**Hand-over after visit: tracked dumper kit**

The customer is a toy brand that sells only through its web shop. It wants a remote-controlled tracked dumper as a construction kit of pin-and-beam elements, for builders from eight years up. It plans 30,000 kits a year. Cab and hood stay put; the bed swings and tips. The kit includes some logs as a load.

What they need:

- Elements must fit those that customers already own: 8 mm hole pitch, 4.9 mm pin holes with recesses 6.2 mm wide and 0.8 mm deep, cross axles 4.7 mm over the tips, 4.9 mm studs.
- Built by hand without tools.
- Payload 100 g. At least 0.3 m/s on a level floor, a 10 degree ramp with the load, and turning on the spot on hard floors and short carpet.
- Half an hour's driving per charge, from the micro-USB lead they pack with everything. The plug's grip is up to 10.6 mm wide.
- The bed swings all the way round, tips at least 30 degrees and stays where it is left. By hand or from the handset is open.
- With the bed straight and down: at most 300 mm long, 160 wide and 180 high, for a bookshelf. Under 800 g.
- Indoor use. EN 71 and EN IEC 62115 apply.

They supply their own Bluetooth handset.

Their returns are mostly stripped mechanisms and dead drives. A child who keeps turning or driving against a stop must not break anything, and a dead drive should be cured by posting one item. Kits travel in bags through the parcel network.

Shop price is about €80, so we have €20 ex works.

Our shop has moulding machines of several sizes, a toolroom, presses, lathes, mills, printing and packing lines. Regular suppliers cover electronics, fasteners, wire goods, castings, plating, motors and batteries.

---

## What the dumper has to pull

I allow 700 g for the vehicle and 100 g for the load, so 7.8 N on the floor. A 10 degree ramp takes 7.8 × sin 10° = 1.4 N from both tracks together.

Turning on the spot is harder. With 144 mm of track on the floor and 96 mm between track centres, each track needs friction × 7.8 × 144 / (4 × 96), or 1.5 N at a friction of 0.5. Grippy carpet at 0.9 needs 2.6 N. Turning therefore sizes the drive.

## Cab beside hood, drive between the tracks

Cab and hood are each about 72 mm long. One behind the other they make the vehicle about 329 mm long, over the shelf limit. Side by side they give 257 mm.

A motor inside each track frame is tempting, but the frame's beams leave 24.2 mm between them. Lying across, as spur gears ask, a size 130 motor needs 25 mm for its can, plus terminals and shaft. So both motors, the cell and the board go into one closed block between the tracks, 127.8 × 55.8 × 25.2 mm, with 0.2 mm to the frame on each side. That block is also the single item to post when a drive dies.

## Sixty to one, in four stages

Each motor runs at 13,000 rpm free on 3.7 V. The stages are 10:30, 10:30, 10:26 and 10:26, together 60.8:1. At 80% of free speed the sprocket turns at 171 rpm and lays down 10 × 12 mm of track a turn: 0.34 m/s.

At a lasting 0.75 A, with 10% lost in each mesh, the left sprocket gets 0.051 N m. The right gets 0.046, because its motor lies farther forward and needs an idler gear. At the 19.4 mm pitch radius that is 2.6 and 2.3 N. Leaving out one 10:26 stage gives 1.0 to 1.1 N, too little to turn on a hard floor.

The first two stages are module 0.5 and the last two, where tooth forces are highest, 0.7. Acetal runs against nylon, except that the idler and the first gear are both nylon. Like on like wears faster; if an endurance run shows it, the idler must become acetal and the right motor's pinion nylon. The gears between motor pinion and output hub turn on 2 mm steel pins seated between the shells.

The bridge limits each motor to 1.4 A. A cut-out trips at a mean of 0.85 A, so driving against a wall should not cook a motor. The mean is taken slowly, with a time constant of 3.2 s, so from rest a motor can draw 1.4 A for 3 s. A full turn on the spot takes each track over 3.14 × 96 = 302 mm. That is 1.2 s at the 0.26 m/s left on grippy carpet, or 2.3 s if half the run is lost in skidding. After a trip both motors rest for 6 s. A blocked one, which would draw 1.9 A at 3.7 V without the bridge's limit, then takes 1.4² × 3.7 / 1.9 = 3.8 W for 3 s in every 9, or 1.3 W on average.

## Cell, switch and leads

Three rechargeable AA cells weigh about 80 g, and at 50 mm long they do not fit across between the ribs along the block's sides, 40.2 mm apart; lengthways, three side by side need about 43 mm. A flat lithium cell of 0.8 Ah weighs 19 g. At 1.5 A for both motors it lasts 0.8 / 1.5 = 0.53 h. The side pin holes beside it are blind, so no pin or axle reaches it.

The board stands across the tail, away from the motors. It carries the slide switch and the upright charging socket, which are reached through the rear wall, and an 11.2 mm channel takes the plug's grip. Seven leads run along the block's floor. None leaves the block.

## Bed worked by knobs

Motors for swing and tip mean two more gear trains, plus sliding contacts for a bed that turns all round. I doubt that the €20 stretches to that, so both movements are worked by hand.

For the swing, a 20-tooth knob at the front turns a shaft to a 12-tooth gear under a 60-tooth turntable ring: five knob turns for one of the bed. A friction pin, 4.94 mm in a 4.9 mm hole, holds the setting. The acetal base snaps into the ABS ring with four barbed tongues, and their sliding faces are the bearing. The ring's middle pin holes locate the deck beams. Its outer ones are 0.3 mm longer along the row, because three tight pins in a row leave no room for moulding scatter.

## A screw that cannot be overwound

Tipping the bed with 1 N at its front end, 96 mm from the hinge, takes about 0.1 N m. The bed itself adds an estimated 0.05. A crank and links are quicker, but the bed drives them back and needs a latch. An M4 × 0.7 screw has a lead angle of about 3.6 degrees and stays put.

The actuator pivots 80 mm ahead of the hinge and pushes an eye 32 mm ahead of it and 16 mm above. Its lever is shortest with the bed down, 25 mm, so the screw pushes with 0.15 / 0.025 = 6 N. A stroke of 21.8 mm tips the bed to 38 degrees and takes 31 knob turns, which is slow.

At each end a child will keep turning. So the gear does not sit fast on the screw: a spring presses it onto a cone with 9.4 N/mm × 1.8 mm = 17 N. It slips at about 0.024 N m, against about 0.006 for a loaded bed.

## Tracks without a tensioner

Each track has 34 snap-together acetal links. The clip's mouth is 1.6 mm for a 2.2 mm bar, which asks for a material that springs back. A sag of 6.5 mm in the upper run needs 0.8 mm of extra length. The hinges give it: 0.1 mm each over twelve links. Four ABS sprockets and sixteen 11.2 mm road wheels guide the chain.

Each frame is pinned to the block at three holes in one row. A single row resists roll badly, so a stay is pinned 8 mm lower, and a spliced beam ties the frames together at the front.

## Elements that fingers can push together

A cross hole that grips an axle all round is too stiff for a child. Mine measures 4.64 mm over one pair of tips and 4.78 over the other, so a 4.7 mm axle is gripped by 0.06 on two tips only, and the wall gives by going oval. Pins are split acetal with lips that snap into the recesses.

## Moulds for some 800 pieces

At 30,000 kits there are over two million track links a year, so nearly everything is injection moulded, and shapes are repeated wherever possible.

- Beams: ABS, holes along the draw, two plain mould halves, 1 degree of draft, pockets between most holes.
- Blocks with crossing holes, connectors and joiners: ABS, with side cores.
- Axles: acetal, parted lengthwise.
- Pins: acetal, with core pins for the bores.
- Fairings: 1.6 mm ABS skins, with a side core for the pin holes.
- Lamps and switch slider: polycarbonate. Windscreen pillars: polypropylene.
- Turntable ring: windows in its web let mould blades form the catch ledges without undercuts.
- Block shells: ABS, 1.5 mm walls. Shafts and most side holes lie in the parting face, so gears drop in; the lower shell needs side cores for its two stay holes.
- Two shapes are drilled after moulding: the roof's corner connector, and the actuator rod, which is also tapped.
- The screw is cold-headed and thread-rolled, the spring coiled, the board reflow soldered.

Motors, cell, foam pad, switch, gear pins, E-clip and case screws are bought.

## Building and mending

The factory builds the actuator with its clutch, and the block, which it closes with four screws. The customer adds track frames and links, cross beams and rails, front end, hood, cab, then deck and bed, which snap onto the turntable base. Changing the block means taking down much of the chassis, though its pins are meant to pull out by hand.

## Check against the brief

- Size: met; 257 × 139 × 160 mm with the bed straight and down, within 300 × 160 × 180.
- Mass: estimated at 700 g against 800; the pieces' weights have to be summed to show it.
- Speed: 0.34 m/s by calculation at 3.7 V, if drag slows the motors by no more than a fifth. It falls as the cell runs down, to 0.3 m/s at about 3.3 V on the motors. What the bridge takes off has to be worked out; speed is to be tested.
- Ramp: pull is ample, 1.4 N against 4.9. Grip of acetal links on a smooth ramp is to be tested. It takes a friction of tan 10° = 0.18; links that slip need rubber studs in their holes.
- Turning: met by calculation on hard floors, 1.5 N against 2.3. Grippy carpet exceeds the lasting pull and comes close to the cut-out; to be tested. Should the motors trip or overheat there, stronger ones are needed, with the cut-out set higher to suit. The cut-out is slow enough to wait out a turn: for 3 s from rest the bridge gives 1.4 A, at which the right track pulls at least 2.3 × 1.4 / 0.75 = 4.3 N. The pause of 6 s after each trip keeps a blocked motor at 1.3 W on average, where 2 s would let it take 2.3 W; how it bears the 3 s has to be tested too.
- Running time: 0.53 h by calculation from the cell's full rated capacity. With so little in hand, to be tested. For a thicker cell, the upper shell's ribs would have to be shortened.
- Payload: 100 g carried and lifted by calculation; to be tested. Three logs come with the kit.
- Tip: met, 38 degrees against 30, held by the thread: its lead angle of 3.6 degrees is below the 8.5 that a friction of 0.15 holds.
- Swing: no stop in the gearing, but the headboard's corners pass close behind the cab. Clearance and holding are to be tested.
- Fit with other elements: pitch (8 mm), holes (4.9), recesses (6.2 × 0.8), axles (4.7) and studs (4.9) met. All studs are 4.9 mm. At the pins' own 4.94 mm those of the half pins would be 0.04 too thick, and at 4.8 mm those of the logs would sit loose by 0.04 in the next log brick. The sockets are narrower, 4.86 mm in lamps and tiles and 4.84 mm in the logs, so they grip a stud by 0.04 and 0.06; that grip is to be tested. The grips need moulds that hold 0.02 mm.
- Charging lead: the plug has room, 0.3 mm on each side of the widest grip; charging is to be tested.
- Handset: Bluetooth on the board; pairing to be tested.
- Building by hand: to be tested. An axle through a whole three-cell joiner may take 50 N. If that is too much at eight years, the joiner's middle must be widened.
- Turning or driving against a stop: clutch and cut-out are provided for tip and tracks; endurance to be tested. The swing has no clutch: if the bed is blocked, shaft and gears take all that a child's hand gives. That load has to be worked out, and a slipping knob added if they cannot bear it.
- Dead drive: one block to post; changing it by hand is to be tested.
- Parcel transport in bags: to be tested. The lithium cell also needs a UN 38.3 test report.
- EN 71 and EN IEC 62115: to be tested.
- €20: not costed; pieces, moulds and packing have to be before release. Hand-worked bed, repeated elements, plain moulds and one closed block serve it.

design.py (build123d, millimetres) builds the pieces and their assembly, and ends with product, the parts list, where each made piece names the folder of its shop programs. Part 1 of 3:

FILE: design.py
"""Remote-controlled tracked swivel dumper, built from moulded pin-and-beam elements. x points to the tail, y to the driver's right."""

import math
from collections import defaultdict
from contextlib import contextmanager
from functools import cache

from build123d import *


# ---- The element system: faces that mate with other makers' pin-and-beam elements
# The grips below need moulds that hold 0.02, as the makers of such kits have them
U = 8  # hole pitch; places in the building steps are counted in U
BEAM_W, BEAM_T = 7.4, 7.8  # beam section: across and along the holes
BLOCK_W = 7.6  # square section of blocks whose holes cross
HOLE, RECESS, RECESS_H = 4.9, 6.2, 0.8  # pin hole and its recess for collar and lip
LAND = BEAM_T - 2 * RECESS_H  # length of a pin hole between its recesses
GRIP, FLARE = 5.8, 0.18  # straight length of a hole, and how much wider a cross hole's mouth is
CROSS_D, CROSS_FREE = 4.64, 4.78  # cross hole: over the two tips that grip an axle, and over the two that stand clear of it
SLOT, BAR, BAR_GRIP = 1.9, 3.2, 0.01  # its arms, the bar that its middle takes, and how much thicker a bar is
JOINER_LEAD = 4  # length of the lead-in at each end of a joiner
AXLE_D, AXLE_ARM = 4.7, 1.84  # cross axle: turns in a pin hole, grips in a cross hole
PIN_TIGHT, PIN_FREE, PIN_BORE = 4.94, 4.7, 3.1  # friction pin, smooth pin
COLLAR_D, LIP_D, LIP_W, PRONG_GAP, PRONG_L = 6.0, 5.5, 3, 1.5, 6.2  # a prong strains 2.5% on its way in
SPLIT_W, SPLIT_L = 1.2, 4.5  # window that lets a cross hole spring
SLIT_W, SLIT_AT = 1, 3.6  # T-shaped slit that does so at a beam's end
DIMPLE_D, DIMPLE_H, DIMPLE_Z = 1.3, 0.8, 2.3  # in a cross block's sides, between its holes
TILE_GROOVE = 0.3  # round a tile's foot
STUD_H, PLATE_H, BRICK_H = 1.7, 3.2, 9.6
STUD_D, STUD_SOCKET = 4.9, 4.86  # lamps and tiles grip a stud by 0.04
TUBE_D, FLUTE = 7.2, 1.9  # connector tubes and the grooves along them
POCKET_RING, POCKET_W, POCKET_WEB, POCKET_H = 7.6, 5.3, 1.8, 2.8  # corings between a beam's holes
FRAME_POCKET = 1
BEND = (0.6, 0.8)  # direction of a bent beam's short arm: the 3-4-5 triangle
DRAFT = 1
LEAD_IN = 0.4

# ---- Tracks
LINK_PITCH, LINK_W, LINKS = 12, 38, 34
LINK_GAP, LINK_PLATE, LINK_RIB, LINK_WINDOW = 0.4, 1.1, 1.0, 3.6
KNUCKLE_R, LINK_BAR, CLIP_BORE, CLIP_MOUTH, CLIP_W, CHEEK_W = 2.2, 2.2, 2.4, 1.6, 4.4, 7.6
SPROCKET_TEETH, SPROCKET_TIP, SPROCKET_RIM, SPROCKET_W, TOOTH_W = 10, 40.4, 30, 12, 4.2
PITCH_R = LINK_PITCH / 2 / math.sin(math.pi / SPROCKET_TEETH)
AXLE_Z, SPROCKET_X, TRACK_Y = 3, 9, 6  # in U
PLATE_Z = KNUCKLE_R + 0.1  # from a link's hinge line to its plate
TREAD_Z = AXLE_Z * U - PITCH_R  # and to the crest of its ribs
SAG, WRAP_LEAD = 6.5, 2  # of the upper run; links that are running into mesh on each side of a sprocket
WHEEL_D, WHEEL_GROOVE = 11.2, 9.6
WHEEL_XS, CROSS_X = (-6, -2, 2, 6), -5  # in U: road wheels, and the cross member between the track frames

# ---- Module 1 gears: tooth thickness at root, pitch circle and tip
GEAR_TOOTH = {12: (1.32, 1.3, 0.6), 20: (1.6, 1.35, 0.6), 60: (2.0, 1.4, 0.64)}
GEAR_FLAT = 1.6  # half the width over which a double-bevel gear has full teeth
GEAR_CONE = {12: 0.68, 20: 0.78, 60: 0.9}  # size of the teeth at a bevelled face
MITRE_PITCH, MITRE_TIP = 6, 7  # radii of the actuator's 12-tooth pair, whose cones meet at its pivot; teeth in mesh 2 deep
MITRE_RADII, MITRE_TOOTH = (4.46, 6, 7.6), (1.2, 1.37, 0.55)  # root, pitch and tip cone in the plane of the pitch circle, and the tooth there
RING_BORE, RING_EYE, RING_WALL, RING_BEVEL = 49, 26, 1.6, 1.8  # turntable
RING_LEDGE, RING_LEDGE_H, RING_PLAY = 0.8, 1.2, 0.15
LEDGES, LEDGE_ARC, RING_WINDOW = 12, 24, 1.5  # the ledge is in segments, each moulded through a window in the web
BARB, BARB_H, BARB_ARC, TONGUE_GAP = 0.8, 2.1, 13, 1.0  # a barb spans twice the gap between two ledges
TONGUE_ROOT, TONGUE_TIP = 8, 40  # four tongues in the base's rim, in degrees from y
LUG_SLOT = 0.3  # the ring's middle holes locate the deck beams; its outer holes are this much longer along the row

# ---- Slew and tip, in U and degrees
SLEW_X, SHAFT_Z, DECK_Z = 8, 7, 9
KNOB_X, HINGE_X = 2, 12
EYE_X, BED_Z = 8, 11
SLEW_RATIO = 60 / 12
SLEW, TIP = -39, 22
TIP_LEAST, TIP_MOST = -0.25, 38  # on the deck's rests, and at the end of the actuator's stroke
HEAD_W, HEAD_ARM, HEAD_BACK, HEAD_WALL = 23.6, 3.8, 12.1, 2.4  # actuator, in mm from its pivot
HEAD_WINDOW_L, HEAD_WINDOW_H, HEAD_RIB, HEAD_CORE = 3.4, 2, 1, 4.6  # two windows in each shoulder, down to that distance from the middle
BARREL_D, BARREL_BORE, BARREL_END = 7.8, 5.8, 46
ROD_D, ROD_L, ROD_CORED, ROD_THREAD, ROD_DRILLED, TAP_DRILL = 5.6, 34, 28.4, 31, 33, 3.3  # drilled through to the eye
CATCH_W, CATCH_L, CATCH_H = 2.6, 3, 0.7  # on the rod; it ends the stroke in a slot of the barrel
BARREL_SLIT = 0.8  # lets the barrel's mouth spring over the catch
SCREW_D, SCREW_PITCH, SCREW_END, SCREW_FLANGE, SCREW_RIM = 4, 0.7, 46.5, 1, 5.5  # 2 d stay in the rod at full stroke
# Slip clutch: a coil spring, 9.4 N/mm, presses the gear onto a cone of the screw with 17 N, within 15% for the whole stack of sizes.
# Cone and spring seat give at about 0.024 N m, which is 23 N on the rod's catch; a loaded bed needs 0.006
SPRING_WIRE, SPRING_D, SPRING_COILS, SPRING_FREE, SPRING_L = 0.6, 4.2, 3, 6.2, 4.4
CONE_D, CONE_ANGLE, SEAT_D, JOURNAL_D = 4.6, 20, 2.5, 4.8  # the cone at the gear's back, and its half angle
SEAT_START, CLIP_EDGE, GROOVE_D, CLIP_GROOVE, E_CLIP_D, E_CLIP_T = 2.8, 1.05, 1.9, 0.55, 4.5, 0.5  # DIN 6799
CLIP_AT = SEAT_START + CLIP_EDGE
GEAR_FRONT, GEAR_BACK = 4.5, HEAD_BACK - 0.2
SCREW_NECK, SCREW_BLANK = HEAD_BACK + HEAD_WALL + SCREW_FLANGE, SCREW_D - 0.65 * SCREW_PITCH

# ---- Bodywork
CAB_Y, HOOD_Y, FRONT_X = -5, 2, -14  # in U
CAB_LEAN, SEAT_LEAN, SCREEN_LEAN, HEADBOARD_LEAN = 6, 9, 30, 3
ROOF_ANGLE = 112.5  # between the sockets of the roof's corner connector
SKIN = 1.6  # wall of the fairings
ELBOW_R, ELBOW_BORE, ELBOW_CORE = 5.5, 2.8, 2.2  # bend; the coring in it, and how near it comes to the corner
BALL_D, BALL_CORE, BALL_CORE_END = 5.9, 1.6, 9.5
LOG_D, LOG_BRICKS = 15.8, 10
LOGS = ((9.2, -13.1, -38, -1), (13.3, -11.1, -13, 1), (16.2, -9.1, -15, -1))  # near end in U, bearing, and which way the studs point
# Fairings in mm from their first pin hole: outline, the plane in which the skin curves, and where that curve starts and ends
HOOD_SKIN = ((-3.9, -3.9), (43.5, -3.9), (43.5, 4), (37, 15), (15, 19.8), (-3.9, 19.8)), Plane.YZ, 2, (20.5, -6)
DOOR_SKIN = ((-3.9, 15), (-1.5, 19), (5.5, 15.5), (14, -15.5), (-0.5, -18), (-1.5, -5), (-3.9, -4.5)), Plane.XZ, 3, (15, 1.5)
BUMPER_SKIN = ((-3.9, -3.9), (3, -3.9), (10, -1), (15, 25), (2, 31), (-3.9, 29)), Plane.XZ, 3, (16, -2)
HOOD_NOTCH = 2  # depth of the scallop in a hood fairing's inner edge
DOOR_LUGS, BUMPER_LUGS, BALL_AT = (0, 1), (0, 1, 2, 3), (1, 2, -1)  # in U
CAB_PIVOT = (-8 + 3 * BEND[0], CAB_Y, 9 + 3 * BEND[1])  # top of the floor beams, about which back and roof lean
ROOF_FRONT, ROOF_Z = -5 - 3 * BEND[0], 5 + 3 * BEND[1]  # from there, as leaning
PILLAR_FOOT = 12.5

# ---- Drive block, in mm from its output axis
CASE_FRONT, CASE_REAR, CASE_W, CASE_WALL, CASE_R = -107.9, 19.9, 55.8, 1.5, 3
CASE_TOP, CASE_BOTTOM = 11.9, 13.3  # from the parting face; the lower shell is deeper, so that the leads pass under the motors
CASE_ROOF, CASE_FLOOR = CASE_TOP - CASE_WALL, CASE_WALL - CASE_BOTTOM
SIDE_HOLES, STAY_X = (-3, -1, 8), 4  # in U, on the vehicle's grid; the stay's hole lies one pitch below the others
TOP_HOLES = ((-4, -3), (-4, 3), (4, -3), (4, 3), (5, -3), (5, 3), (7, 0))
FINE, COARSE, SHIFT, BACKLASH = 0.5, 0.7, 0.3, 0.16  # modules; profile shift and backlash in modules
DEDENDUM = 1.4  # in modules: deep, since the pins stand nearer than the pitch circles
PINION_GRIP = 0.03  # on the motor's shaft, whose knurl bites in besides
PINION, FINE_WHEEL, COARSE_WHEEL, IDLER = 10, 30, 26, 35  # teeth
CLOSER = 0.1  # the pins stand this much nearer than the pitch circles: under load the gears part by the play in their bores
THIRD_X = CLOSER - COARSE * (PINION + COARSE_WHEEL) / 2
SECOND_X = 2 * THIRD_X
FIRST_X = SECOND_X + CLOSER - FINE * (PINION + FINE_WHEEL) / 2
IDLER_X = FIRST_X - FINE * ((IDLER + FINE_WHEEL) / 2 - 2 * SHIFT)
MOTOR_X = {-1: FIRST_X + CLOSER - FINE * (PINION + FINE_WHEEL) / 2, 1: IDLER_X + CLOSER - FINE * (PINION + IDLER) / 2}  # left, right
RATIO = (FINE_WHEEL / PINION) ** 2 * (COARSE_WHEEL / PINION) ** 2
MOTOR_RPM, MOTOR_STALL, IDLE_A, STALL_A = 13000, 0.0037, 0.15, 1.9  # as sold, at 3.7 V; N m
RATED_A, TRIP_A, PEAK_A = 0.75, 0.85, 1.4  # a motor's lasting current; where the stall cut-out trips; where the bridge limits it
STAGE_YIELD = 0.9  # what a mesh passes on
RIB_IN, RIB_OUT, RIB_T = 10.6, 20.1, 2.4  # the gears run between two ribs on each side
LAYER_1, LAYER_2, FLOAT = 17.2, 14.2, 0.2  # where a gear steps from one mesh to the next; end float
GEAR_PIN, GEAR_PIN_L, IDLER_PIN_L = 2, 14, 10  # ISO 2338: lengths within 0.5 and 0.25
GEAR_PIN_PLAY, IDLER_PIN_PLAY = 0.6, 0.3  # endwise: the longest pin drops in, and the shortest keeps 1.1 of seat beyond its chamfer
SEAT_DEEP = (GEAR_PIN_L + GEAR_PIN_PLAY - RIB_OUT + RIB_IN) / 2
SEAT_RIB, SEAT_W, IDLER_RIB = 3.5, 4.4, 15  # the ribs are thicker at the seats; face of the idler's inner seat
GEAR_BORE, BORE_DRAFT, SLEEVE_D = 2.16, 0.55, 3.8  # the bore at its narrow, outer end
HUB_D, HUB_STUB, HUB_SEAT = 7.2, 4, 1.3
MOTOR_FACE = 13.5
MOTOR_D, MOTOR_FLATS, MOTOR_L, MOTOR_CAP, MOTOR_TABS = 20.1, 15.1, 25, 5, 3  # size 130
MOTOR_SHAFT, MOTOR_SHAFT_L, MOTOR_BOSS, MOTOR_BOSS_H, MOTOR_TAB_AT = 2, 9, 6.1, 1.6, 6.6
CELL_T, CELL_W, CELL_L, CELL_BOARD, CELL_PLAY = 10, 30, 37, 4, 0.3  # size 103035
PAD_L, PAD_W, PAD_T = 25, 20, 2.5  # foam under the cell, squeezed to 1.8
CELL_X, CELL_Z = CASE_FRONT + CASE_WALL + CELL_PLAY + CELL_W / 2, -CELL_T / 2
CELL_RIB, CELL_WALL_END = 1.2, 12  # the leads leave the cell's pocket beyond this y
CELL_STOP, CELL_STOP_W = CELL_L / 2 + CELL_PLAY, 9  # the cell's end stops, which also shut the side holes beside it: no pin, axle or wire reaches the cell
BOARD_L, BOARD_H, BOARD_T, BOARD_R = 52, 22, 1.6, 1  # it stands across the tail, with its antenna far from cell and motors
BOARD_X, BOARD_PLAY, BOARD_LUG, BOARD_LUG_Y = 10.9, 0.15, 2.2, 23.5  # its front face; the lugs that hold it against the ribs
BOARD_Z = (CASE_ROOF + CASE_FLOOR) / 2
PLUGS_AT, PLUG_Z, PLUG_PITCH, PLUG_H = {"right": -4.8, "cell": 0, "left": 4.8}, 5, 1.25, 3.6  # Hirose DF13, 2.5 A: y, and z of the lowest pin
WIRE_D, WIRE_PITCH, WIRE_BEND, WIRE_WAY = 0.9, 1.1, 2.9, 8.6  # seven leads side by side on the floor, through a gap in the ribs
WIRE_Z, WIRE_BESIDE, WIRE_RISE = CASE_FLOOR + 0.6, 1.7, -12  # an upper terminal's lead passes beside the lower one; x from which all rise
USB_Y, USB_W, USB_H, USB_GRIP = -15.3, 8.4, 3.6, 11.2  # upright micro-USB B socket, and the channel for its plug's grip (10.6 wide at most)
SWITCH_L, SWITCH_W, SWITCH_H, SWITCH_TRAVEL = 8.6, 4.4, 4.5, 2
SWITCH_PIN_HOLE, SWITCH_PITCH, SWITCH_LEG_HOLE, SWITCH_LEGS = 0.8, 2, 1.5, 8.2
LEVER_L, LEVER_W, LEVER_H = 2, 1.5, 4
SLIDER_L, SLIDER_H, SLIDER_NECK, SLIDER_PLAY = 9, 5.8, (4.5, 4), 0.1
SLIDER_HEAD, SLIDER_FLANGE_L, SLIDER_FLANGE_T = 2.6, 13, 1.1
CASE_SCREWS, CASE_SCREW_L = ((-88, -24), (-88, 24), (-19, -24), (-19, 24)), 9.5
CASE_PEGS, PEG_D, PEG_H = ((-71, -24.8), (7, 24.8)), 2, 2.5
CASE_DRAFT = 0.6
SCREW_PILOT, SCREW_CLEAR, SCREW_BOSS, SCREW_WELL, SCREW_SEAT = 1.7, 2.5, 4.6, 4.7, 2.5

X, Y, Z = Vector(1, 0, 0), Vector(0, 1, 0), Vector(0, 0, 1)
ALONG_X, ALONG_Y = (0, 90, 0), (90, 0, 0)  # turn a feature's z onto x or y
ON_BASE = (Align.CENTER, Align.CENTER, Align.MIN)


def heading(degrees):
    """A direction in the xz plane, from the tail upward."""
    return Vector(math.cos(math.radians(degrees)), 0, math.sin(math.radians(degrees)))


def strut(tip):
    """From the actuator's pivot to the eye under the bed, in mm."""
    return (X * (HINGE_X - KNOB_X) + Vector(EYE_X - HINGE_X, 0, BED_Z - DECK_Z).rotate(Axis.Y, tip)) * U


# ======== Features that the elements share


@cache
def cross(arm, tips, middle=0):
    with BuildSketch() as section:
        Rectangle(tips + 1, arm)
        Rectangle(arm, tips + 1)
        Circle(tips / 2, mode=Mode.INTERSECT)
        if middle:
            Circle(middle / 2)
    return section.sketch


@cache
def pin_hole():
    """Straight where it grips; the mouths and recesses have draft."""
    with BuildPart() as tool:
        with BuildSketch(Plane.XZ):
            half = [(HOLE / 2, GRIP / 2), (HOLE / 2 + 0.05, LAND / 2), (RECESS / 2 - 0.05, LAND / 2), (RECESS / 2 + 0.02, LAND / 2 + 1), (0, LAND / 2 + 1)]
            Polygon(*half, *[(r, -z) for r, z in reversed(half)], align=None)
        revolve(axis=Axis.Z)
    return tool.part


@cache
def cross_section():
    """Of a cross hole. Only the tips on x grip, so the wall gives by going oval, and fingers push an axle through. The flanks carry the torque."""
    with BuildSketch() as section:
        Circle(CROSS_FREE / 2)
        Rectangle(SLOT, U, mode=Mode.INTERSECT)
        add(cross(SLOT, CROSS_D, BAR))
    return section.sketch


@cache
def cross_hole(length=U, mouths=(1, -1), lead=(U - GRIP) / 2):
    """Along z; it flares over the length lead at each mouth."""
    straight = length - 2 * lead
    bore, mouth = cross_section(), cross(SLOT + FLARE / 2, CROSS_D + FLARE, BAR + FLARE)
    with BuildPart() as tool:
        for end in (1, -1):
            extrude(bore, (straight if end in mouths else length) / 2, dir=Z * end)
        for end in mouths:
            sections = [Pos(0, 0, end * z / 2) * outline for z, outline in ((straight, bore), (length, mouth))]
            add(Solid.make_loft([section.wire() for section in sections], ruled=True))
    return tool.part


def socket():
    return cross_hole(U, (1,))


@cache
def coring():
    """The three-cornered pockets in both faces between two holes."""
    with BuildPart() as tool:
        with BuildSketch(Plane.XY.offset(BEAM_T / 2 + 0.1)):
            Rectangle(U / 2, POCKET_W)
            Rectangle(U / 2, POCKET_WEB, mode=Mode.SUBTRACT)
            with GridLocations(U, 0, 2, 1):
                Circle(POCKET_RING / 2, mode=Mode.SUBTRACT)
        extrude(amount=-POCKET_H, taper=DRAFT)
        mirror(about=Plane.XY)
    return tool.part


@cache
def slit():
    """Right through, from a cross hole at the origin toward +x."""
    with BuildPart() as tool:
        with BuildSketch():
            with Locations((SLIT_AT, 0)):
                Rectangle(SLIT_W, POCKET_W - 0.3)
            Rectangle(SLIT_AT, SLIT_W, align=(Align.MIN, Align.CENTER))
        extrude(amount=U / 2, both=True, taper=-DRAFT)
    return tool.part


@cache
def flutes(length):
    with BuildPart() as tool:
        with GridLocations(2 * FLUTE + 2, 2 * FLUTE + 2, 2, 2):
            Box(2, 2, length)
    return tool.part


@cache
def axle_shank(length):
    with BuildPart() as shank:
        Cylinder(AXLE_D / 2, length)
        chamfer(shank.edges().filter_by(GeomType.CIRCLE), LEAD_IN)
        extrude(cross(AXLE_ARM, AXLE_D + 1), length, both=True, mode=Mode.INTERSECT)
    return shank.part


@cache
def pin_shank(cells, d):
    """A hollow split shank from z = 0 up. Its two lips snap into the far recess of the last hole, and a firm pull ramps them out."""
    end, nose = cells * U - 0.1, AXLE_D / 2
    crest = end - 0.45
    with BuildPart() as lips:
        with BuildSketch(Plane.XZ):
            Polygon((PIN_BORE / 2, crest - 0.5), (LIP_D / 2 - 0.5, crest - 0.5), (LIP_D / 2, crest), (nose + 0.05, end), (PIN_BORE / 2, end), align=None)
        revolve(axis=Axis.Z)
        Box(LIP_W, U, 2 * end + 1, mode=Mode.INTERSECT)
    with BuildPart() as shank:
        with BuildSketch(Plane.XZ):
            Polygon((PIN_BORE / 2, 0), (d / 2, 0), (d / 2, crest), (nose - 0.1, end), (PIN_BORE / 2, end), align=None)
        revolve(axis=Axis.Z)
        add(lips.part)
        with Locations((0, 0, end)):
            Box(U, PRONG_GAP, 2 * PRONG_L, mode=Mode.SUBTRACT)
        if cells > 1:
            with Locations((0, 0, U / 2)):
                Box(U, PRONG_GAP, GRIP, mode=Mode.SUBTRACT)  # lets the middle spring
    return shank.part


def spots(cells):
    return [Vector(*c) * U for c in cells]


# ======== Beams. Holes along z, the first at the origin; a row is a list of (x, y) in U


def row(n):
    return [(i, 0) for i in range(n)]


def bent(long, short, way=BEND):
    return row(long) + [(long - 1 + i * way[0], i * way[1]) for i in range(1, short)]


def beam(cells, crossed=()):
    """A beam through the cells; those whose index is in crossed have a cross hole."""
    at = spots(cells)
    pairs = [(a, b) for i, a in enumerate(at) for b in at[i + 1 :] if abs((b - a).length - U) < 0.01]
    between = [Location((a + b) / 2, math.degrees(math.atan2((b - a).Y, (b - a).X))) for a, b in pairs]
    with BuildPart() as part:
        with BuildSketch():
            Circle(BEAM_W / 2)
            for place in between:
                with Locations(place):
                    SlotCenterToCenter(U, BEAM_W)
        extrude(amount=BEAM_T / 2, both=True, taper=DRAFT)
        with Locations(*[p for i, p in enumerate(at) if i not in crossed]):
            add(pin_hole(), mode=Mode.SUBTRACT)
        for i in crossed:
            with Locations(Location(at[i], between[min(i, len(between) - 1)].orientation.Z)):
                add(cross_hole(), mode=Mode.SUBTRACT)
        ends = [at[i] for i in crossed if i in (0, len(at) - 1)]
        for (a, b), place in zip(pairs, between):
            if a in ends or b in ends:
                with Locations(Location(a if a in ends else b, place.orientation.Z + 180 * (b in ends))):
                    add(slit(), mode=Mode.SUBTRACT)
        cored = [place for (a, b), place in zip(pairs, between) if a not in ends and b not in ends]
        if cored:
            with Locations(*cored):
                add(coring(), mode=Mode.SUBTRACT)
    return part.part


HANGER, SEAT_BEAM = (row(3), (0,)), (row(5), (2,))
BENT_7_3, BENT_6_4, BENT_4_4 = (bent(7, 3), (0, 8)), (bent(6, 4), (0, 8)), (bent(4, 4), (0, 6))
L_BEAM = bent(4, 2, (0, 1)), (0,)
T_BEAM = row(3) + [(2, -1), (2, 1)], (0,)


def make_beam_1():
    return beam(row(1))


def make_beam_2():
    return beam(row(2))


def make_beam_3():
    return beam(row(3))


def make_beam_5():
    return beam(row(5))


def make_beam_7():
    return beam(row(7))


def make_beam_9():
    return beam(row(9))


def make_beam_13():
    return beam(row(13))


def make_beam_15():
    return beam(row(15))


def make_hanger():
    return beam(*HANGER)


def make_seat_beam():
    return beam(*SEAT_BEAM)


def make_bent_beam_7_3():
    return beam(*BENT_7_3)


def make_bent_beam_6_4():
    return beam(*BENT_6_4)


def make_bent_beam_4_4():
    return beam(*BENT_4_4)


def make_l_beam():
    return beam(*L_BEAM)


def make_t_beam():
    return beam(*T_BEAM)


def make_thin_beam():
    with BuildPart() as part:
        with BuildSketch():
            with Locations((2 * U, 0)):
                SlotCenterToCenter(4 * U, BEAM_W)
        extrude(amount=BEAM_T / 4, both=True, taper=DRAFT)
        with Locations((0, 0), (4 * U, 0)):
            add(cross_hole(), mode=Mode.SUBTRACT)
        with Locations(*[(i * U, 0, 0) for i in (1, 2, 3)]):
            Cylinder(HOLE / 2, U, mode=Mode.SUBTRACT)
            with Locations((0, 0, BEAM_T / 4), (0, 0, -BEAM_T / 4)):
                Cylinder(RECESS / 2, 2 * RECESS_H, mode=Mode.SUBTRACT)
    return part.part


FRAME_Z = [(x, y) for x in (-3, -1, 1, 3) for y in (-2, 2)]
FRAME_Y = [(x, y) for x in (-2, 0, 2) for y in (-2, 2)]
FRAME_X = [(x, y) for x in (-3, 3) for y in (-1, 0, 1)]


def make_frame():
    """5 x 7 holes, about its middle."""
    # The inner recesses run right through, so that the side cores draw outward
    with BuildPart() as part:
        with BuildSketch():
            RectangleRounded(6 * U + BEAM_T, 4 * U + BEAM_T, BEAM_T / 2)
        extrude(amount=BEAM_T / 2, both=True, taper=DRAFT)
        with BuildSketch():
            Rectangle(6 * U - BEAM_T, 4 * U - BEAM_T)
            with GridLocations(2 * U, 0, 3, 1):
                Rectangle(RECESS, 4 * U - LAND)
            with GridLocations(0, U, 1, 3):
                Rectangle(6 * U - LAND, RECESS)
        extrude(amount=BEAM_T / 2, both=True, taper=-DRAFT, mode=Mode.SUBTRACT)
        for cells, turn in ((FRAME_Z, (0, 0, 0)), (FRAME_Y, ALONG_Y), (FRAME_X, ALONG_X)):
            with Locations(*[Location(p, turn) for p in spots(cells)]):
                add(pin_hole(), mode=Mode.SUBTRACT)
        for face in (Plane.XY, -Plane.XY):  # corings beside the face holes
            with BuildSketch(face.offset(BEAM_T / 2)):
                with Locations(*spots(FRAME_Z)):
                    Rectangle(U + 2, POCKET_W)
                    Circle(POCKET_RING / 2, mode=Mode.SUBTRACT)
                Rectangle(6 * U - 3, 6 * U, mode=Mode.INTERSECT)
            extrude(amount=-FRAME_POCKET, taper=4 * DRAFT, mode=Mode.SUBTRACT)
    return part.part


# ======== Blocks whose holes cross. One letter a cell along x: R pin hole, C cross hole; capitals along z, small letters along y


def dimples(holes):
    """Between a cross hole and the pin hole beside it."""
    return [Vector((i + 0.5) * U, 0, z) for i in range(len(holes) - 1) if "C" in holes[i : i + 2] for z in (-DIMPLE_Z, DIMPLE_Z)]


def block(holes):
    length, r = (len(holes) - 1) * U, BLOCK_W / 2
    ends = ((0, holes[0], -1), (length, holes[-1], 1))
    with BuildPart() as part:
        with BuildSketch():
            with Locations((length / 2, 0)):
                Rectangle(length, BLOCK_W)
            for x, hole, _ in ends:
                with Locations((x, 0)):
                    Circle(r) if hole.isupper() else Rectangle(BLOCK_W + 1, BLOCK_W)
        extrude(amount=r, both=True, taper=DRAFT)
        for x, hole, way in ends:
            if hole.islower():
                with BuildSketch(Plane.XZ):
                    with Locations((x + way * r, 0)):
                        Rectangle(BLOCK_W, U)
                    with Locations((x, 0)):
                        Circle(r, mode=Mode.SUBTRACT)
                extrude(amount=U, both=True, mode=Mode.SUBTRACT)
        for i, hole in enumerate(holes):
            with Locations(Location((i * U, 0, 0), (0, 0, 0) if hole.isupper() else ALONG_Y)):
                add(pin_hole() if hole in "Rr" else cross_hole(), mode=Mode.SUBTRACT)
                if hole == "C":
                    Box(SPLIT_W, U, SPLIT_L, mode=Mode.SUBTRACT)  # lets the cross hole spring
        for at in dimples(holes):
            with Locations(*[Location(at + Y * s * r, ALONG_Y) for s in (-1, 1)]):
                Cylinder(DIMPLE_D / 2, 2 * DIMPLE_H, mode=Mode.SUBTRACT)
    return part.part


BLOCKS = {"Cross block": "Cr", "Long cross block": "Crr", "Bearing block": "CrC", "Twin block": "rCr", "Rail": "Rr" * 5 + "R"}


def make_cross_block():
    return block(BLOCKS["Cross block"])


def make_long_cross_block():
    return block(BLOCKS["Long cross block"])


def make_bearing_block():
    return block(BLOCKS["Bearing block"])


def make_twin_block():
    return block(BLOCKS["Twin block"])


def make_rail():
    return block(BLOCKS["Rail"])


def make_tee_block():
    """Three pin holes along z, and beside the middle one a cross hole along x."""
    with BuildPart() as part:
        with BuildSketch():
            with Locations((0, (BEAM_W / 2 + U + BLOCK_W) / 2 - 0.25)):
                Rectangle(BLOCK_W, U + BLOCK_W - BEAM_W / 2 + 0.5)
        extrude(amount=BLOCK_W / 2, both=True, taper=DRAFT)
        with BuildSketch(Plane.YZ):
            SlotCenterToCenter(2 * U, BLOCK_W - 0.2)
        extrude(amount=U, both=True, mode=Mode.INTERSECT)
        with Locations(Location((0, U, 0), ALONG_X)):
            add(cross_hole(), mode=Mode.SUBTRACT)
        with Locations((-U, 0)):
            add(beam(row(3)))
    return part.part


# ======== Connectors: an eye along z at the origin, with sockets or shanks in the xy plane

SOCKET_END = 1.5 * U - 0.1


@cache
def eye():
    with BuildPart() as part:
        with BuildSketch():
            Circle(BLOCK_W / 2)
        extrude(amount=BEAM_T / 2, both=True, taper=DRAFT)
    return part.part


def connector(sockets, bore):
    """sockets: the angle of each tube, and what is cut from its end."""
    with BuildPart() as part:
        add(eye())
        for angle, hollow in sockets.items():
            with Locations(Rot(0, 0, angle) * Rot(*ALONG_X)):
                Cylinder(TUBE_D / 2, SOCKET_END, align=ON_BASE)
                with Locations((0, 0, U)):
                    if hollow:
                        add(hollow, mode=Mode.SUBTRACT)
                    with Locations((0, 0, 0.6)):
                        add(flutes(U), mode=Mode.SUBTRACT)
        add(bore, mode=Mode.SUBTRACT)
    return part.part


def make_end_connector():
    return connector({0: socket()}, pin_hole())


def make_through_connector():
    return connector({0: socket(), 180: socket()}, pin_hole())


def make_angle_connector(drilled=True):
    # Side cores draw only at right angles, so the pillar's socket is a drilled round hole
    return connector({0: socket(), ROOF_ANGLE: Solid.make_cylinder(BAR / 2, U, Plane.XY.offset(-U / 2)) if drilled else None}, pin_hole())


def make_cross_connector():
    return connector({0: socket()}, cross_hole())


def eye_with(shank):
    with BuildPart() as part:
        add(eye())
        with Locations(Rot(*ALONG_X)):
            Cylinder(TUBE_D / 2, U / 2 - 0.1, align=ON_BASE)
            add(shank)
        add(pin_hole(), mode=Mode.SUBTRACT)
    return part.part


def make_eye_axle():
    return eye_with(Pos(0, 0, U - 0.4) * axle_shank(U + 0.6))


def make_eye_pin():
    with BuildPart() as shank:
        with Locations((0, 0, U / 2 - 0.2)):
            Cylinder(PIN_TIGHT / 2, 0.2, align=ON_BASE)
        with Locations((0, 0, U / 2)):
            add(pin_shank(1, PIN_TIGHT))
    return eye_with(shank.part)


def make_elbow():
    """Sockets along +x and +y, one pitch from the corner."""
    with BuildPart() as part:
        with BuildLine():
            FilletPolyline((SOCKET_END, 0), (0, 0), (0, SOCKET_END), radius=ELBOW_R)
        with BuildSketch(Plane.YZ.offset(SOCKET_END)):
            Circle(BLOCK_W / 2)
        sweep()
        with Locations(Location((U, 0, 0), ALONG_X), Location((0, U, 0), (-90, 0, 0))):
            add(socket(), mode=Mode.SUBTRACT)
            Cylinder(ELBOW_BORE / 2, 2 * (U - ELBOW_CORE), mode=Mode.SUBTRACT)
    return part.part


def joiner(cells):
    length = cells * U - 0.2
    with BuildPart() as part:
        with Locations((0, 0, (cells - 1) * U / 2)):
            Cylinder(BEAM_W / 2, length)
            add(cross_hole(cells * U, lead=JOINER_LEAD), mode=Mode.SUBTRACT)
            with GridLocations(2 * FLUTE + 2.6, 2 * FLUTE + 2.6, 2, 2):
                Box(2, 2, length, mode=Mode.SUBTRACT)
    return part.part


def make_joiner_2():
    return joiner(2)


def make_joiner_3():
    return joiner(3)


def waisted(length, waist):
    with BuildPart() as part:
        Cylinder(BEAM_W / 2, length)
        Cylinder(BEAM_W, waist, mode=Mode.SUBTRACT)
        Cylinder(BEAM_W / 2 - 0.4, waist)
        add(cross_hole(), mode=Mode.SUBTRACT)
    return part.part


def make_bush():
    with BuildPart() as part:
        add(waisted(BEAM_T, BEAM_T - 2.6))
        Box(U, SPLIT_W, SPLIT_L, mode=Mode.SUBTRACT)
    return part.part


def make_half_bush():
    return waisted(BEAM_T / 2, 1.3)


def claw(length):
    """A pointed claw along x on a cross hole, smooth on top and cored from below."""
    low, tip = -BEAM_T / 2, 1.3
    with BuildPart() as part:
        with BuildSketch(Plane.XY.offset(low)):
            with BuildLine():
                ThreePointArc((0, BEAM_W / 2), (-BEAM_W / 2, 0), (0, -BEAM_W / 2))
                flank = TangentArc((0, -BEAM_W / 2), (length - tip, -tip), tangent=(1, 0))
                TangentArc(flank @ 1, (length - tip, tip), tangent=flank % 1)
                mirror(flank, Plane.XZ)
            make_face()
        extrude(amount=BEAM_T, taper=DRAFT)
        with BuildSketch(Plane.XZ):
            with BuildLine():
                TangentArc((U / 2, -low - 0.2), (length + 1, low + 2), tangent=(1, 0))
                Polyline((length + 1, low + 2), (length + 1, U), (U / 2, U), (U / 2, -low - 0.2))
            make_face()
        extrude(amount=U, both=True, mode=Mode.SUBTRACT)
        add(cross_hole(), mode=Mode.SUBTRACT)
        with BuildSketch(Plane.XY.offset(low)):
            Polygon((U / 2, -2.2), (0.72 * length, -0.9), (0.72 * length, 0.9), (U / 2, 2.2), align=None)
        extrude(amount=BEAM_T / 2 - 0.2, taper=DRAFT, mode=Mode.SUBTRACT)
    return part.part


def make_tooth():
    return claw(2.6 * U)


def make_long_tooth():
    return claw(3.4 * U)


# ======== Pins and axles, along z with the first cell at the origin


def split_pin(below, above, d=PIN_TIGHT):
    """One cell of pin below a collar, and above it further cells of pin."""
    with BuildPart() as part:
        with Locations((0, 0, (below - 0.5) * U)):
            add(pin_shank(above, d))
            with Locations(Rot(180, 0, 0)):
                add(pin_shank(below, d))
            Cylinder(COLLAR_D / 2, 2 * RECESS_H)
            Cylinder(PIN_BORE / 2, U, mode=Mode.SUBTRACT)
    return part.part


def make_pin():
    return split_pin(1, 1)


def make_smooth_pin():
    return split_pin(1, 1, PIN_FREE)


def make_long_pin():
    return split_pin(1, 2)


def pin_with(head, cells=1):
    """A pin that points down from a half collar, under a head of another kind."""
    with BuildPart() as part:
        with Locations((0, 0, (cells - 0.5) * U)):
            with Locations(Rot(180, 0, 0)):
                add(pin_shank(cells, PIN_TIGHT))
                Cylinder(COLLAR_D / 2, RECESS_H, align=ON_BASE)
            add(head)
    return part.part


def make_axle_pin():
    return pin_with(Pos(0, 0, U / 2 - 0.3) * axle_shank(U + 0.4))


def make_long_axle_pin():
    return pin_with(Pos(0, 0, U - 0.3) * axle_shank(2 * U + 0.4))


def make_double_axle_pin():
    return pin_with(Pos(0, 0, U / 2 - 0.3) * axle_shank(U + 0.4), 2)


def make_half_pin():
    with BuildPart() as stud:
        Cylinder(STUD_D / 2, STUD_H, align=ON_BASE)
        chamfer(stud.edges().sort_by(Axis.Z)[-1], 0.2)
    with BuildPart() as part:
        add(pin_with(stud.part))
        Cylinder(PIN_BORE / 2, 2 * U, mode=Mode.SUBTRACT)
    return part.part


def make_ball_pin():
    with BuildPart() as head:
        Cylinder(BAR / 2, U / 2, align=ON_BASE)
        with Locations((0, 0, U / 2)):
            Sphere(BALL_D / 2)
    with BuildPart() as part:
        add(pin_with(head.part))
        Cylinder(BALL_CORE / 2, BALL_CORE_END, align=ON_BASE, mode=Mode.SUBTRACT)
    return part.part


def axle(cells):
    with BuildPart() as part:
        with Locations((0, 0, (cells - 1) * U / 2)):
            add(axle_shank(cells * U - 0.2))
    return part.part


def make_axle_2():
    return axle(2)


def make_axle_3():
    return axle(3)


def make_axle_4():
    return axle(4)


def make_axle_5():
    return axle(5)


def make_axle_6():
    return axle(6)


def make_axle_7():
    return axle(7)


def make_axle_9():
    return axle(9)


def make_axle_12():
    return axle(12)


def make_stop_axle():
    """Eight cells long; the flat head is at the first."""
    with BuildPart() as part:
        add(axle(8))
        with Locations((0, 0, -U / 2 - RECESS_H)):
            Cylinder(COLLAR_D / 2, RECESS_H, align=ON_BASE)
            extrude(Pos(0, 0, -U / 2 - 0.1) * cross(AXLE_ARM, AXLE_D - 2 * LEAD_IN), 0.3)
    return part.part


# ======== Gears, turntable and actuator


def toothed(teeth, root, pitch, tip, thick):
    """A wheel's outline with one tooth on +x; the flanks are arcs through the given thickness at three radii."""
    flank = [Vector(math.sqrt(r * r - t * t / 4), t / 2) for r, t in zip((root, pitch, tip), thick)]
    edges = []
    for k in range(teeth):
        up = [p.rotate(Axis.Z, 360 * k / teeth) for p in flank]
        down = [Vector(p.X, -p.Y).rotate(Axis.Z, 360 * k / teeth) for p in flank]
        ahead = down[0].rotate(Axis.Z, 360 / teeth)
        edges += [Edge.make_three_point_arc(*down), Edge.make_line(down[2], up[2]), Edge.make_three_point_arc(*up[::-1]), Edge.make_line(up[0], ahead)]
    return Face(Wire(edges))


def bevel_teeth(teeth, levels):
    """Module 1 teeth through levels of (z, size)."""
    r = teeth / 2
    sections = [Pos(0, 0, z) * toothed(teeth, k * (r - 1.25), k * r, k * (r + 1), [k * t for t in GEAR_TOOTH[teeth]]) for z, k in levels]
    return Solid.make_loft([s.outer_wire() for s in sections], ruled=True)


def double_bevel(teeth):
    cone = GEAR_CONE[teeth]
    return bevel_teeth(teeth, [(-BEAM_T / 2, cone), (-GEAR_FLAT, 1), (GEAR_FLAT, 1), (BEAM_T / 2, cone)])


def make_gear_12():
    with BuildPart() as part:
        add(double_bevel(12))
        add(cross_hole(), mode=Mode.SUBTRACT)
    return part.part


def make_gear_20():
    with BuildPart() as part:
        add(double_bevel(20))
        add(cross_hole(), mode=Mode.SUBTRACT)
        with BuildSketch(Plane.XY.offset(BEAM_T / 2), Plane.XY.offset(POCKET_H - BEAM_T / 2)):
            Circle(5.9)
            Circle(3.5, mode=Mode.SUBTRACT)
            with PolarLocations(0, 2, angular_range=180):
                Rectangle(2 * U, 1, mode=Mode.SUBTRACT)
        extrude(amount=-POCKET_H, mode=Mode.SUBTRACT)
    return part.part


def mitre_teeth(front, *behind):
    """Straight bevel teeth at 45 degrees, along z from the cones' apex; behind them come levels of (z, size)."""
    levels = [(z, z / MITRE_PITCH) for z in (front, MITRE_TIP)] + [(z, k * MITRE_TIP / MITRE_PITCH) for z, k in behind]
    sections = [Pos(0, 0, z) * toothed(12, *[k * r for r in MITRE_RADII], [k * t for t in MITRE_TOOTH]) for z, k in levels]
    with BuildPart() as part:
        add(Solid.make_loft([s.outer_wire() for s in sections], ruled=True))
        Cylinder(MITRE_TIP, 4 * U, mode=Mode.INTERSECT)
    return part.part


def make_bevel_gear():
    """Half a cell thick; the small end of its teeth is at -z."""
    with BuildPart() as part:
        with Locations((0, 0, -MITRE_PITCH)):
            add(mitre_teeth(MITRE_PITCH - 1.9, (MITRE_PITCH + 1.9, 1)))
        add(cross_hole(), mode=Mode.SUBTRACT)
    return part.part


def lug(length, height):
    """An ear round a hole along x, whose mouth is at x = -BEAM_T / 2; it hangs from a wall at that height."""
    with BuildPart() as part:
        with BuildSketch(Plane.XY.offset(height)):
            with Locations(((length - BEAM_T) / 2, 0)):
                Rectangle(length, BEAM_T)
        extrude(amount=-height - BEAM_W / 2, taper=DRAFT)
        with BuildSketch(Plane.YZ):
            with Locations((0, -U / 2)):
                Rectangle(2 * U, U)
            Circle(BEAM_T / 2 - height * math.tan(math.radians(DRAFT)) - 0.05, mode=Mode.SUBTRACT)
        extrude(amount=U, both=True, mode=Mode.SUBTRACT)
    return part.part


def pin_slot():
    """A pin hole drawn out along y. Its flats grip the pin and catch its lips."""
    with BuildPart() as tool:
        with Locations((0, LUG_SLOT / 2, 0)):
            add(pin_hole())
        split(bisect_by=Plane.XZ.offset(-LUG_SLOT / 2), keep=Keep.BOTTOM)
        extrude(tool.faces().sort_by(Axis.Y)[0], LUG_SLOT / 2)
        mirror(about=Plane.XZ)
    return tool.part


def pin_lug(height, hole):
    """Without an inner recess, so that one side core forms it: the pin's lips snap behind it."""
    with BuildPart() as part:
        add(lug(BEAM_T - RECESS_H, height))
        with Locations(Rot(*ALONG_X)):
            add(hole, mode=Mode.SUBTRACT)
    return part.part


RING_LUGS = [(x, y, 1) for x in (-1, 0, 1) for y in (-2, 2)]
BASE_LUGS = [(x, y, -1) for x in (-2, 2) for y in (-1, 1)]


def ring_windows():
    """Down through the web onto each ledge: the mould's blades form the square catch faces, and draw straight out."""
    r, catch, half = RING_BORE / 2, RING_LEDGE_H - BEAM_T / 2, math.radians(LEDGE_ARC / 2)
    with BuildPart() as window:
        with BuildSketch(Plane.XY.offset(catch)):
            Circle(r)
            Polygon(*[(x, k * x * math.tan(half)) for x, k in ((r - RING_WINDOW, 1), (r - RING_WINDOW, -1), (2 * r, -1), (2 * r, 1))], align=None, mode=Mode.INTERSECT)
        extrude(amount=BEAM_T / 2 - catch, taper=-DRAFT)
    with BuildPart() as windows:
        with PolarLocations(0, LEDGES):
            add(window.part)
    return windows.part


def make_turntable_ring():
    """The base's barbs run round on the ledges; its rim runs on the pads between them."""
    top, r, catch = BEAM_T / 2, RING_BORE / 2, RING_LEDGE_H - BEAM_T / 2
    race, web, pad = r - RING_LEDGE, top - RING_WALL, catch + RING_PLAY + BARB_H
    with BuildPart() as under_pad:
        with BuildSketch(Plane.XZ.rotated((0, 0, LEDGE_ARC / 2))):
            Polygon((race - 1, -top), (r + 0.06, -top), (r, pad - 1), (race - 1, pad + 0.8), align=None)
        revolve(axis=Axis.Z, revolution_arc=360 / LEDGES - LEDGE_ARC)
    with BuildPart() as part:
        add(bevel_teeth(60, [(-top, GEAR_CONE[60]), (RING_BEVEL - top, 1), (top - 1, 1)]))
        with BuildSketch(Plane.XZ):
            Polygon((0, top - 1), (28.6, top - 1), (27.6, top), (0, top), align=None)
        revolve(axis=Axis.Z)
        with BuildSketch(Plane.XZ):
            Polygon((0, -top), (r, -top), (race, catch - 0.5), (race - 0.06, web), (RING_EYE / 2 - 1, web), (RING_EYE / 2 - 1, top), (0, top), align=None)
        revolve(axis=Axis.Z, mode=Mode.SUBTRACT)
        add(ring_windows(), mode=Mode.SUBTRACT)
        with PolarLocations(0, LEDGES):
            add(under_pad.part, mode=Mode.SUBTRACT)
        with BuildSketch(Plane.XY.offset(top)):  # webs join the lugs into two bars
            with GridLocations(U, 4 * U + RECESS_H, 2, 2):
                Rectangle(U - RECESS - LUG_SLOT - 0.1, BEAM_T - RECESS_H - 0.1)
        extrude(amount=U - top + 1, taper=DRAFT)
        for p in spots(RING_LUGS):
            with Locations(Plane(p, x_dir=(0, -p.Y, 0), z_dir=-Z).location):
                add(pin_lug(U - top + 0.2, pin_slot() if p.X else pin_hole()))
    return part.part


def make_turntable_base():
    """Its rim passes the ring's ledges; four barbed tongues spring out behind them."""
    low, top = RING_LEDGE_H - BEAM_T / 2 + RING_PLAY, BEAM_T / 2 - RING_WALL
    r = RING_BORE / 2 - RING_LEDGE - RING_PLAY
    inner, root, tip = r - RING_WALL, 90 - TONGUE_ROOT, 90 - TONGUE_TIP

    def swept(outline, start, degrees):
        with BuildPart() as arc:
            with BuildSketch(Plane.XZ.rotated((0, 0, start))):
                Polygon(*outline, align=None)
            revolve(axis=Axis.Z, revolution_arc=degrees)
            mirror(about=Plane.XZ)
            mirror(about=Plane.YZ)
        return arc.part

    def slot(outer):
        return [(inner - TONGUE_GAP, -U), (outer, -U), (outer, U), (inner - TONGUE_GAP, U)]

    with BuildPart() as part:
        with BuildSketch(Plane.XZ):
            Polygon((RING_EYE / 2, low), (r, low), (r - 0.06, top - 0.6), (r - 0.4, top), (inner + 0.06, top), (inner, low + RING_WALL), (RING_EYE / 2, low + RING_WALL), align=None)
        revolve(axis=Axis.Z)
        add(swept([(r - 0.5, low), (r + BARB, low), (r + BARB, low + 0.5), (r - 0.5, low + BARB_H)], tip - 1, BARB_ARC + 1))
        add([swept(slot(inner), tip - 1, root - tip + 1), swept(slot(r + 1), tip - 2.5, 2.5)], mode=Mode.SUBTRACT)
        with Locations(*[Plane(p, x_dir=(0, -p.Y, 0), z_dir=Z).location for p in spots(BASE_LUGS)]):
            add(lug(BEAM_T, U + low + 0.2))
            with Locations(Rot(0, -90, 0)):
                add(socket(), mode=Mode.SUBTRACT)
    return part.part


def barrel_bore():
    return Solid.make_cone(BARREL_BORE / 2, BARREL_BORE / 2 + 0.02, BARREL_END - HEAD_BACK - HEAD_WALL)

def head_windows(s, deep=HEAD_W / 2):
    with BuildPart() as windows:
        with BuildSketch(Plane.XZ.offset(-s * HEAD_CORE)):
            with Locations((HEAD_BACK + HEAD_WALL / 2 + HEAD_WINDOW_L / 2, 0)), GridLocations(0, HEAD_WINDOW_H + HEAD_RIB + 0.1, 1, 2):
                Rectangle(HEAD_WINDOW_L, HEAD_WINDOW_H - 0.2)
        extrude(amount=-s * deep, taper=-DRAFT)
    return windows.part


def make_actuator_barrel():
    """Pivot along y at the origin, barrel along x. The screw's flange bears on the wall behind the gear."""
    wall_end, inside = HEAD_BACK + HEAD_WALL, HEAD_W - 2 * HEAD_ARM
    with BuildPart() as part:
        with BuildSketch():
            Polygon((-U / 2, -HEAD_W / 2), (wall_end - 1, -HEAD_W / 2), (wall_end + 4, -BARREL_D / 2 + 0.6), (wall_end + 4, BARREL_D / 2 - 0.6), (wall_end - 1, HEAD_W / 2), (-U / 2, HEAD_W / 2), align=None)
            with Locations((0, 0)):
                Rectangle(2 * HEAD_BACK, inside, mode=Mode.SUBTRACT)
        extrude(amount=BEAM_W / 2, both=True, taper=DRAFT)
        with BuildSketch(Plane.XZ):
            with Locations((-U / 2, 0)):
                Rectangle(U, U)
            Circle(BEAM_W / 2, mode=Mode.SUBTRACT)
        extrude(amount=HEAD_W, both=True, mode=Mode.SUBTRACT)
        add([head_windows(s) for s in (-1, 1)], mode=Mode.SUBTRACT)
        with Locations(Rot(*ALONG_X)):
            with Locations((0, 0, HEAD_BACK + 0.2)):
                Cylinder(BARREL_D / 2, BARREL_END - HEAD_BACK - 0.2, align=ON_BASE)
            with Locations((0, 0, wall_end)):
                add(barrel_bore(), mode=Mode.SUBTRACT)
            with Locations((0, 0, HEAD_BACK)):
                Cylinder(HOLE / 2, U, mode=Mode.SUBTRACT)
        with Locations(Location((0, 0, 0), ALONG_Y), Location((U, 0, 0), ALONG_Y)):
            Cylinder(HOLE / 2, 2 * HEAD_W, mode=Mode.SUBTRACT)
        with BuildSketch():
            first, last = SCREW_NECK + 0.5, strut(TIP_MOST).length - ROD_L + CATCH_L
            with Locations(((first + last) / 2, 0)):
                Rectangle(last - first, CATCH_W + 0.4)
            with Locations((BARREL_END, 0)):
                Rectangle(2 * (BARREL_END - last) + 1, BARREL_SLIT)
        extrude(amount=-U, mode=Mode.SUBTRACT)
    return part.part


def on_cone(r):
    """The point of the clutch's cone at that radius."""
    return r, GEAR_BACK - (CONE_D / 2 - r) / math.tan(math.radians(CONE_ANGLE))


def make_actuator_gear():
    """Along z from the actuator's pivot. The clutch's spring lies in its front, and its back sits on the screw's cone."""
    room, bore, floor = SPRING_D / 2 + 0.2, SEAT_D / 2 + 0.1, CLIP_AT + E_CLIP_T + SPRING_L
    with BuildPart() as part:
        add(mitre_teeth(GEAR_FRONT, (U + GEAR_FLAT, 1), (GEAR_BACK, 0.72)))
        with BuildSketch(Plane.XZ):
            Polygon((0, GEAR_FRONT), (room + 0.05, GEAR_FRONT), (room, floor), (bore, floor), on_cone(bore), on_cone(CONE_D / 2), (0, GEAR_BACK), align=None)
        revolve(axis=Axis.Z, mode=Mode.SUBTRACT)
    return part.part


def make_clutch_spring():
    with BuildPart() as part:
        Cylinder(SPRING_D / 2, SPRING_L, align=ON_BASE)
        Cylinder(SPRING_D / 2 - SPRING_WIRE, SPRING_L, align=ON_BASE, mode=Mode.SUBTRACT)
    return part.part


def screw_profile(finished=True):
    """Along z from the actuator's pivot: seat for the spring, cone, journal, flange, thread. As headed, it has neither groove nor thread."""
    flange, rim, seat = HEAD_BACK + HEAD_WALL, SCREW_RIM / 2, SEAT_D / 2
    r = (SCREW_D if finished else SCREW_BLANK) / 2
    groove = [(seat, CLIP_AT), (GROOVE_D / 2, CLIP_AT), (GROOVE_D / 2, CLIP_AT + CLIP_GROOVE), (seat, CLIP_AT + CLIP_GROOVE)] * finished
    nose = [(0, SEAT_START), (seat - 0.2, SEAT_START), (seat, SEAT_START + 0.2), *groove, on_cone(seat)]
    collar = [on_cone(JOURNAL_D / 2), (JOURNAL_D / 2, flange), (rim, flange), (rim, SCREW_NECK), (SCREW_BLANK / 2, SCREW_NECK)]
    run_out = [(SCREW_BLANK / 2, SCREW_NECK + SCREW_PITCH), (r, SCREW_NECK + SCREW_PITCH)] * finished
    return nose + collar + run_out + [(r, SCREW_END - LEAD_IN), (r - LEAD_IN, SCREW_END), (0, SCREW_END)]


def make_actuator_screw():
    with BuildPart() as part:
        with BuildSketch(Plane.XZ):
            Polygon(*screw_profile(), align=None)
        revolve(axis=Axis.Z)
    return part.part


def rod_core():
    return Solid.make_cone(TAP_DRILL / 2 - 0.5, TAP_DRILL / 2 - 0.15, ROD_CORED, Plane.XY.offset(ROD_L - ROD_CORED))


def make_actuator_rod(tapped=True):
    """The eye is at the origin; the hollow rod runs to -x, and is its own nut."""
    with BuildPart() as part:
        add(eye())
        with Locations(Rot(0, -90, 0)):
            Cylinder(ROD_D / 2, ROD_L, align=ON_BASE)
            for d, deep in ((SCREW_D, ROD_THREAD), (TAP_DRILL, ROD_DRILLED)) if tapped else ():
                with Locations((0, 0, ROD_L)):
                    Cylinder(d / 2, 2 * deep, mode=Mode.SUBTRACT)
            add(rod_core(), mode=Mode.SUBTRACT)
        with BuildSketch():
            r, face = ROD_D / 2, CATCH_L - ROD_L
            Polygon((0.2 - ROD_L, r - 0.45), (face, r - 0.45), (face, r + CATCH_H), (face - 1, r + CATCH_H), align=None)
        extrude(amount=CATCH_W / 2, both=True)
        add(pin_hole(), mode=Mode.SUBTRACT)
    return part.part


# ======== Running gear


def make_track_link():
    """Hinges along y, a pitch apart: clip at -x, bar at +x. The tread is +z."""
    half, tread = LINK_PITCH / 2, PLATE_Z + LINK_PLATE
    edge = half - LINK_GAP / 2
    with BuildPart() as part:
        with BuildSketch(Plane.XY.offset(PLATE_Z)):
            Rectangle(2 * edge, LINK_W)
        extrude(amount=LINK_PLATE)
        with BuildSketch(Plane.XY.offset(tread)):  # grousers
            with GridLocations(2 * edge - LINK_RIB - 1, 0, 2, 1):
                Rectangle(LINK_RIB, LINK_W)
            for side in (-1, 1):
                with Locations(Location((1.7, side * 14.9), side * 8), Location((-1.7, side * 14.9), -side * 8)):
                    Rectangle(LINK_RIB, U + 0.6)
            Rectangle(LINK_RIB, 2 * U)
            with GridLocations(0, 2 * U, 1, 2):
                Circle(BLOCK_W / 2 - 0.3)
            Rectangle(2 * edge, LINK_W, mode=Mode.INTERSECT)
        extrude(amount=TREAD_Z - tread)
        with GridLocations(0, 2 * U, 1, 2):
            Cylinder(HOLE / 2, 2 * U, mode=Mode.SUBTRACT)
        with Locations((half, 0, 0)):
            Box(LINK_WINDOW, CLIP_W + 0.4, 2 * U, mode=Mode.SUBTRACT)  # window over the bar
        for side in (-1, 1):  # cheeks: they carry the bar and guide the sprocket's teeth
            with BuildSketch(Plane.XZ.offset(side * (CLIP_W / 2 + 0.2))):
                Polygon((-3, PLATE_Z), (-2, 0), (2, -KNUCKLE_R), (half, -KNUCKLE_R), (half, 0), (edge, PLATE_Z), align=None)
                with Locations((half, 0)):
                    Circle(KNUCKLE_R)
            extrude(amount=side * ((CHEEK_W - CLIP_W) / 2 - 0.2), dir=-Y)
        with Locations(Location((half, 0, 0), ALONG_Y)):
            Cylinder(LINK_BAR / 2, CLIP_W + 1)
        with BuildSketch(Plane.XZ):  # clip
            with Locations((-half, 0)):
                Circle(KNUCKLE_R)
            Polygon((-half, 0), (KNUCKLE_R - half, 0), (KNUCKLE_R - half + 0.6, PLATE_Z), (-edge, PLATE_Z), align=None)
            with Locations((-half, 0)):
                Circle(CLIP_BORE / 2, mode=Mode.SUBTRACT)
                Polygon((-CLIP_MOUTH / 2, 0), (-CLIP_MOUTH / 2, -1.3), (-1.3, -2.3), (1.3, -2.3), (CLIP_MOUTH / 2, -1.3), (CLIP_MOUTH / 2, 0), align=None, mode=Mode.SUBTRACT)
        extrude(amount=CLIP_W / 2, both=True)
    return part.part


def make_sprocket():
    """A seat for a link's clip lies on +x."""
    seat, rim_in = KNUCKLE_R + 0.15, SPROCKET_RIM / 2 - 1.3
    with BuildPart() as part:
        with BuildSketch():
            Circle(SPROCKET_TIP / 2)
            with PolarLocations(PITCH_R, SPROCKET_TEETH):
                Circle(seat, mode=Mode.SUBTRACT)
                Polygon((-1.2, -2.0), (1.5, -3.9), (1.5, 3.9), (-1.2, 2.0), align=None, mode=Mode.SUBTRACT)
            Circle(rim_in + 0.5, mode=Mode.SUBTRACT)
        extrude(amount=TOOTH_W / 2, both=True)
        with BuildSketch(Plane.XZ):  # rim and web
            w, r = SPROCKET_W / 2, SPROCKET_RIM / 2
            Polygon((0, -0.9), (rim_in, -0.9), (rim_in + 0.1, -w), (r - 0.1, -w), (r, 0), (r - 0.1, w), (rim_in + 0.1, w), (rim_in, 0.9), (0, 0.9), align=None)
        revolve(axis=Axis.Z)
        add(eye())
        with PolarLocations(U, 6):
            add(eye())
        with PolarLocations(U, 6):
            add(pin_hole(), mode=Mode.SUBTRACT)
        add(cross_hole(), mode=Mode.SUBTRACT)
    return part.part


def make_road_wheel():
    with BuildPart() as part:
        Cylinder(WHEEL_D / 2, BEAM_T)
        chamfer(part.edges().filter_by(GeomType.CIRCLE), 0.2)
        Cylinder(WHEEL_D, 2.6, mode=Mode.SUBTRACT)
        Cylinder(WHEEL_GROOVE / 2, 2.6)
        add(pin_hole(), mode=Mode.SUBTRACT)
        with BuildSketch(Plane.XY.offset(BEAM_T / 2), Plane.XY.offset(1 - BEAM_T / 2)):
            Circle(WHEEL_D / 2 - 0.9)
            Circle(RECESS / 2 + 0.6, mode=Mode.SUBTRACT)
            with PolarLocations(0, 2, angular_range=180):
                Rectangle(WHEEL_D, 0.9, mode=Mode.SUBTRACT)
        extrude(amount=-1, mode=Mode.SUBTRACT)
    return part.part


# ======== Bodywork


def under(skin, drop):
    """All that lies under a fairing's outer face, lowered by drop."""
    _, plane, start, (end, low) = skin
    top = BEAM_T / 2 - drop
    with BuildPart() as part:
        with BuildSketch(plane):
            with BuildLine():
                TangentArc((start, top), (end, low - drop), tangent=(1, 0))
                Polyline((end, low - drop), (10 * U, low - drop), (10 * U, -10 * U), (-10 * U, -10 * U), (-10 * U, top), (start, top))
            make_face()
        extrude(amount=10 * U, both=True)
    return part.part


def fairing(skin, lugs):
    """A curved skin over a row of lugs, whose pin holes lie along x."""
    with BuildPart() as part:
        with BuildSketch() as plan:
            Polygon(*skin[0], align=None)
            fillet(plan.vertices(), 0.8)
        extrude(amount=2 * U, both=True)
        add(under(skin, 0), mode=Mode.INTERSECT)
        add(under(skin, SKIN), mode=Mode.SUBTRACT)
        with Locations(*[(0, k * U, 0) for k in lugs]):
            add(lug(BEAM_T - RECESS_H, BEAM_T / 2 - 0.5))
            with Locations(Rot(*ALONG_X)):
                add(pin_hole(), mode=Mode.SUBTRACT)
    return part.part


def mirrored(shape):
    with BuildPart() as part:
        add(shape.mirror(Plane.XZ))
    return part.part


def hood_fairing():
    with BuildPart() as part:
        add(fairing(HOOD_SKIN, [0]))
        with Locations((U, HOOD_NOTCH - (BEAM_T + BEAM_W) / 2, 0)):
            Cylinder(BEAM_W / 2, 2 * U, mode=Mode.SUBTRACT)
    return part.part


def make_hood_fairing_right():
    ball = Vector(BALL_AT) * U
    with BuildPart() as boss:
        with BuildSketch(Plane.XY.offset(BEAM_T / 2)):
            with Locations((ball.X, ball.Y)):
                Circle(U / 2)
        extrude(amount=ball.Z - BEAM_T, taper=DRAFT)
        add(under(HOOD_SKIN, SKIN / 2), mode=Mode.INTERSECT)
    with BuildPart() as part:
        add(hood_fairing())
        add(boss.part)
        with Locations(ball):
            add(pin_hole(), mode=Mode.SUBTRACT)
            with Locations((0, 0, LAND / 2)):
                Cone(RECESS / 2, RECESS / 2 + 0.2, 1.5 * U, align=ON_BASE, mode=Mode.SUBTRACT)
    return part.part


def make_hood_fairing_left():
    return mirrored(hood_fairing())


def make_door_right():
    return fairing(DOOR_SKIN, DOOR_LUGS)


def make_door_left():
    return mirrored(make_door_right())


def make_bumper_fairing_left():
    return fairing(BUMPER_SKIN, BUMPER_LUGS)


def make_bumper_fairing_right():
    return mirrored(make_bumper_fairing_left())
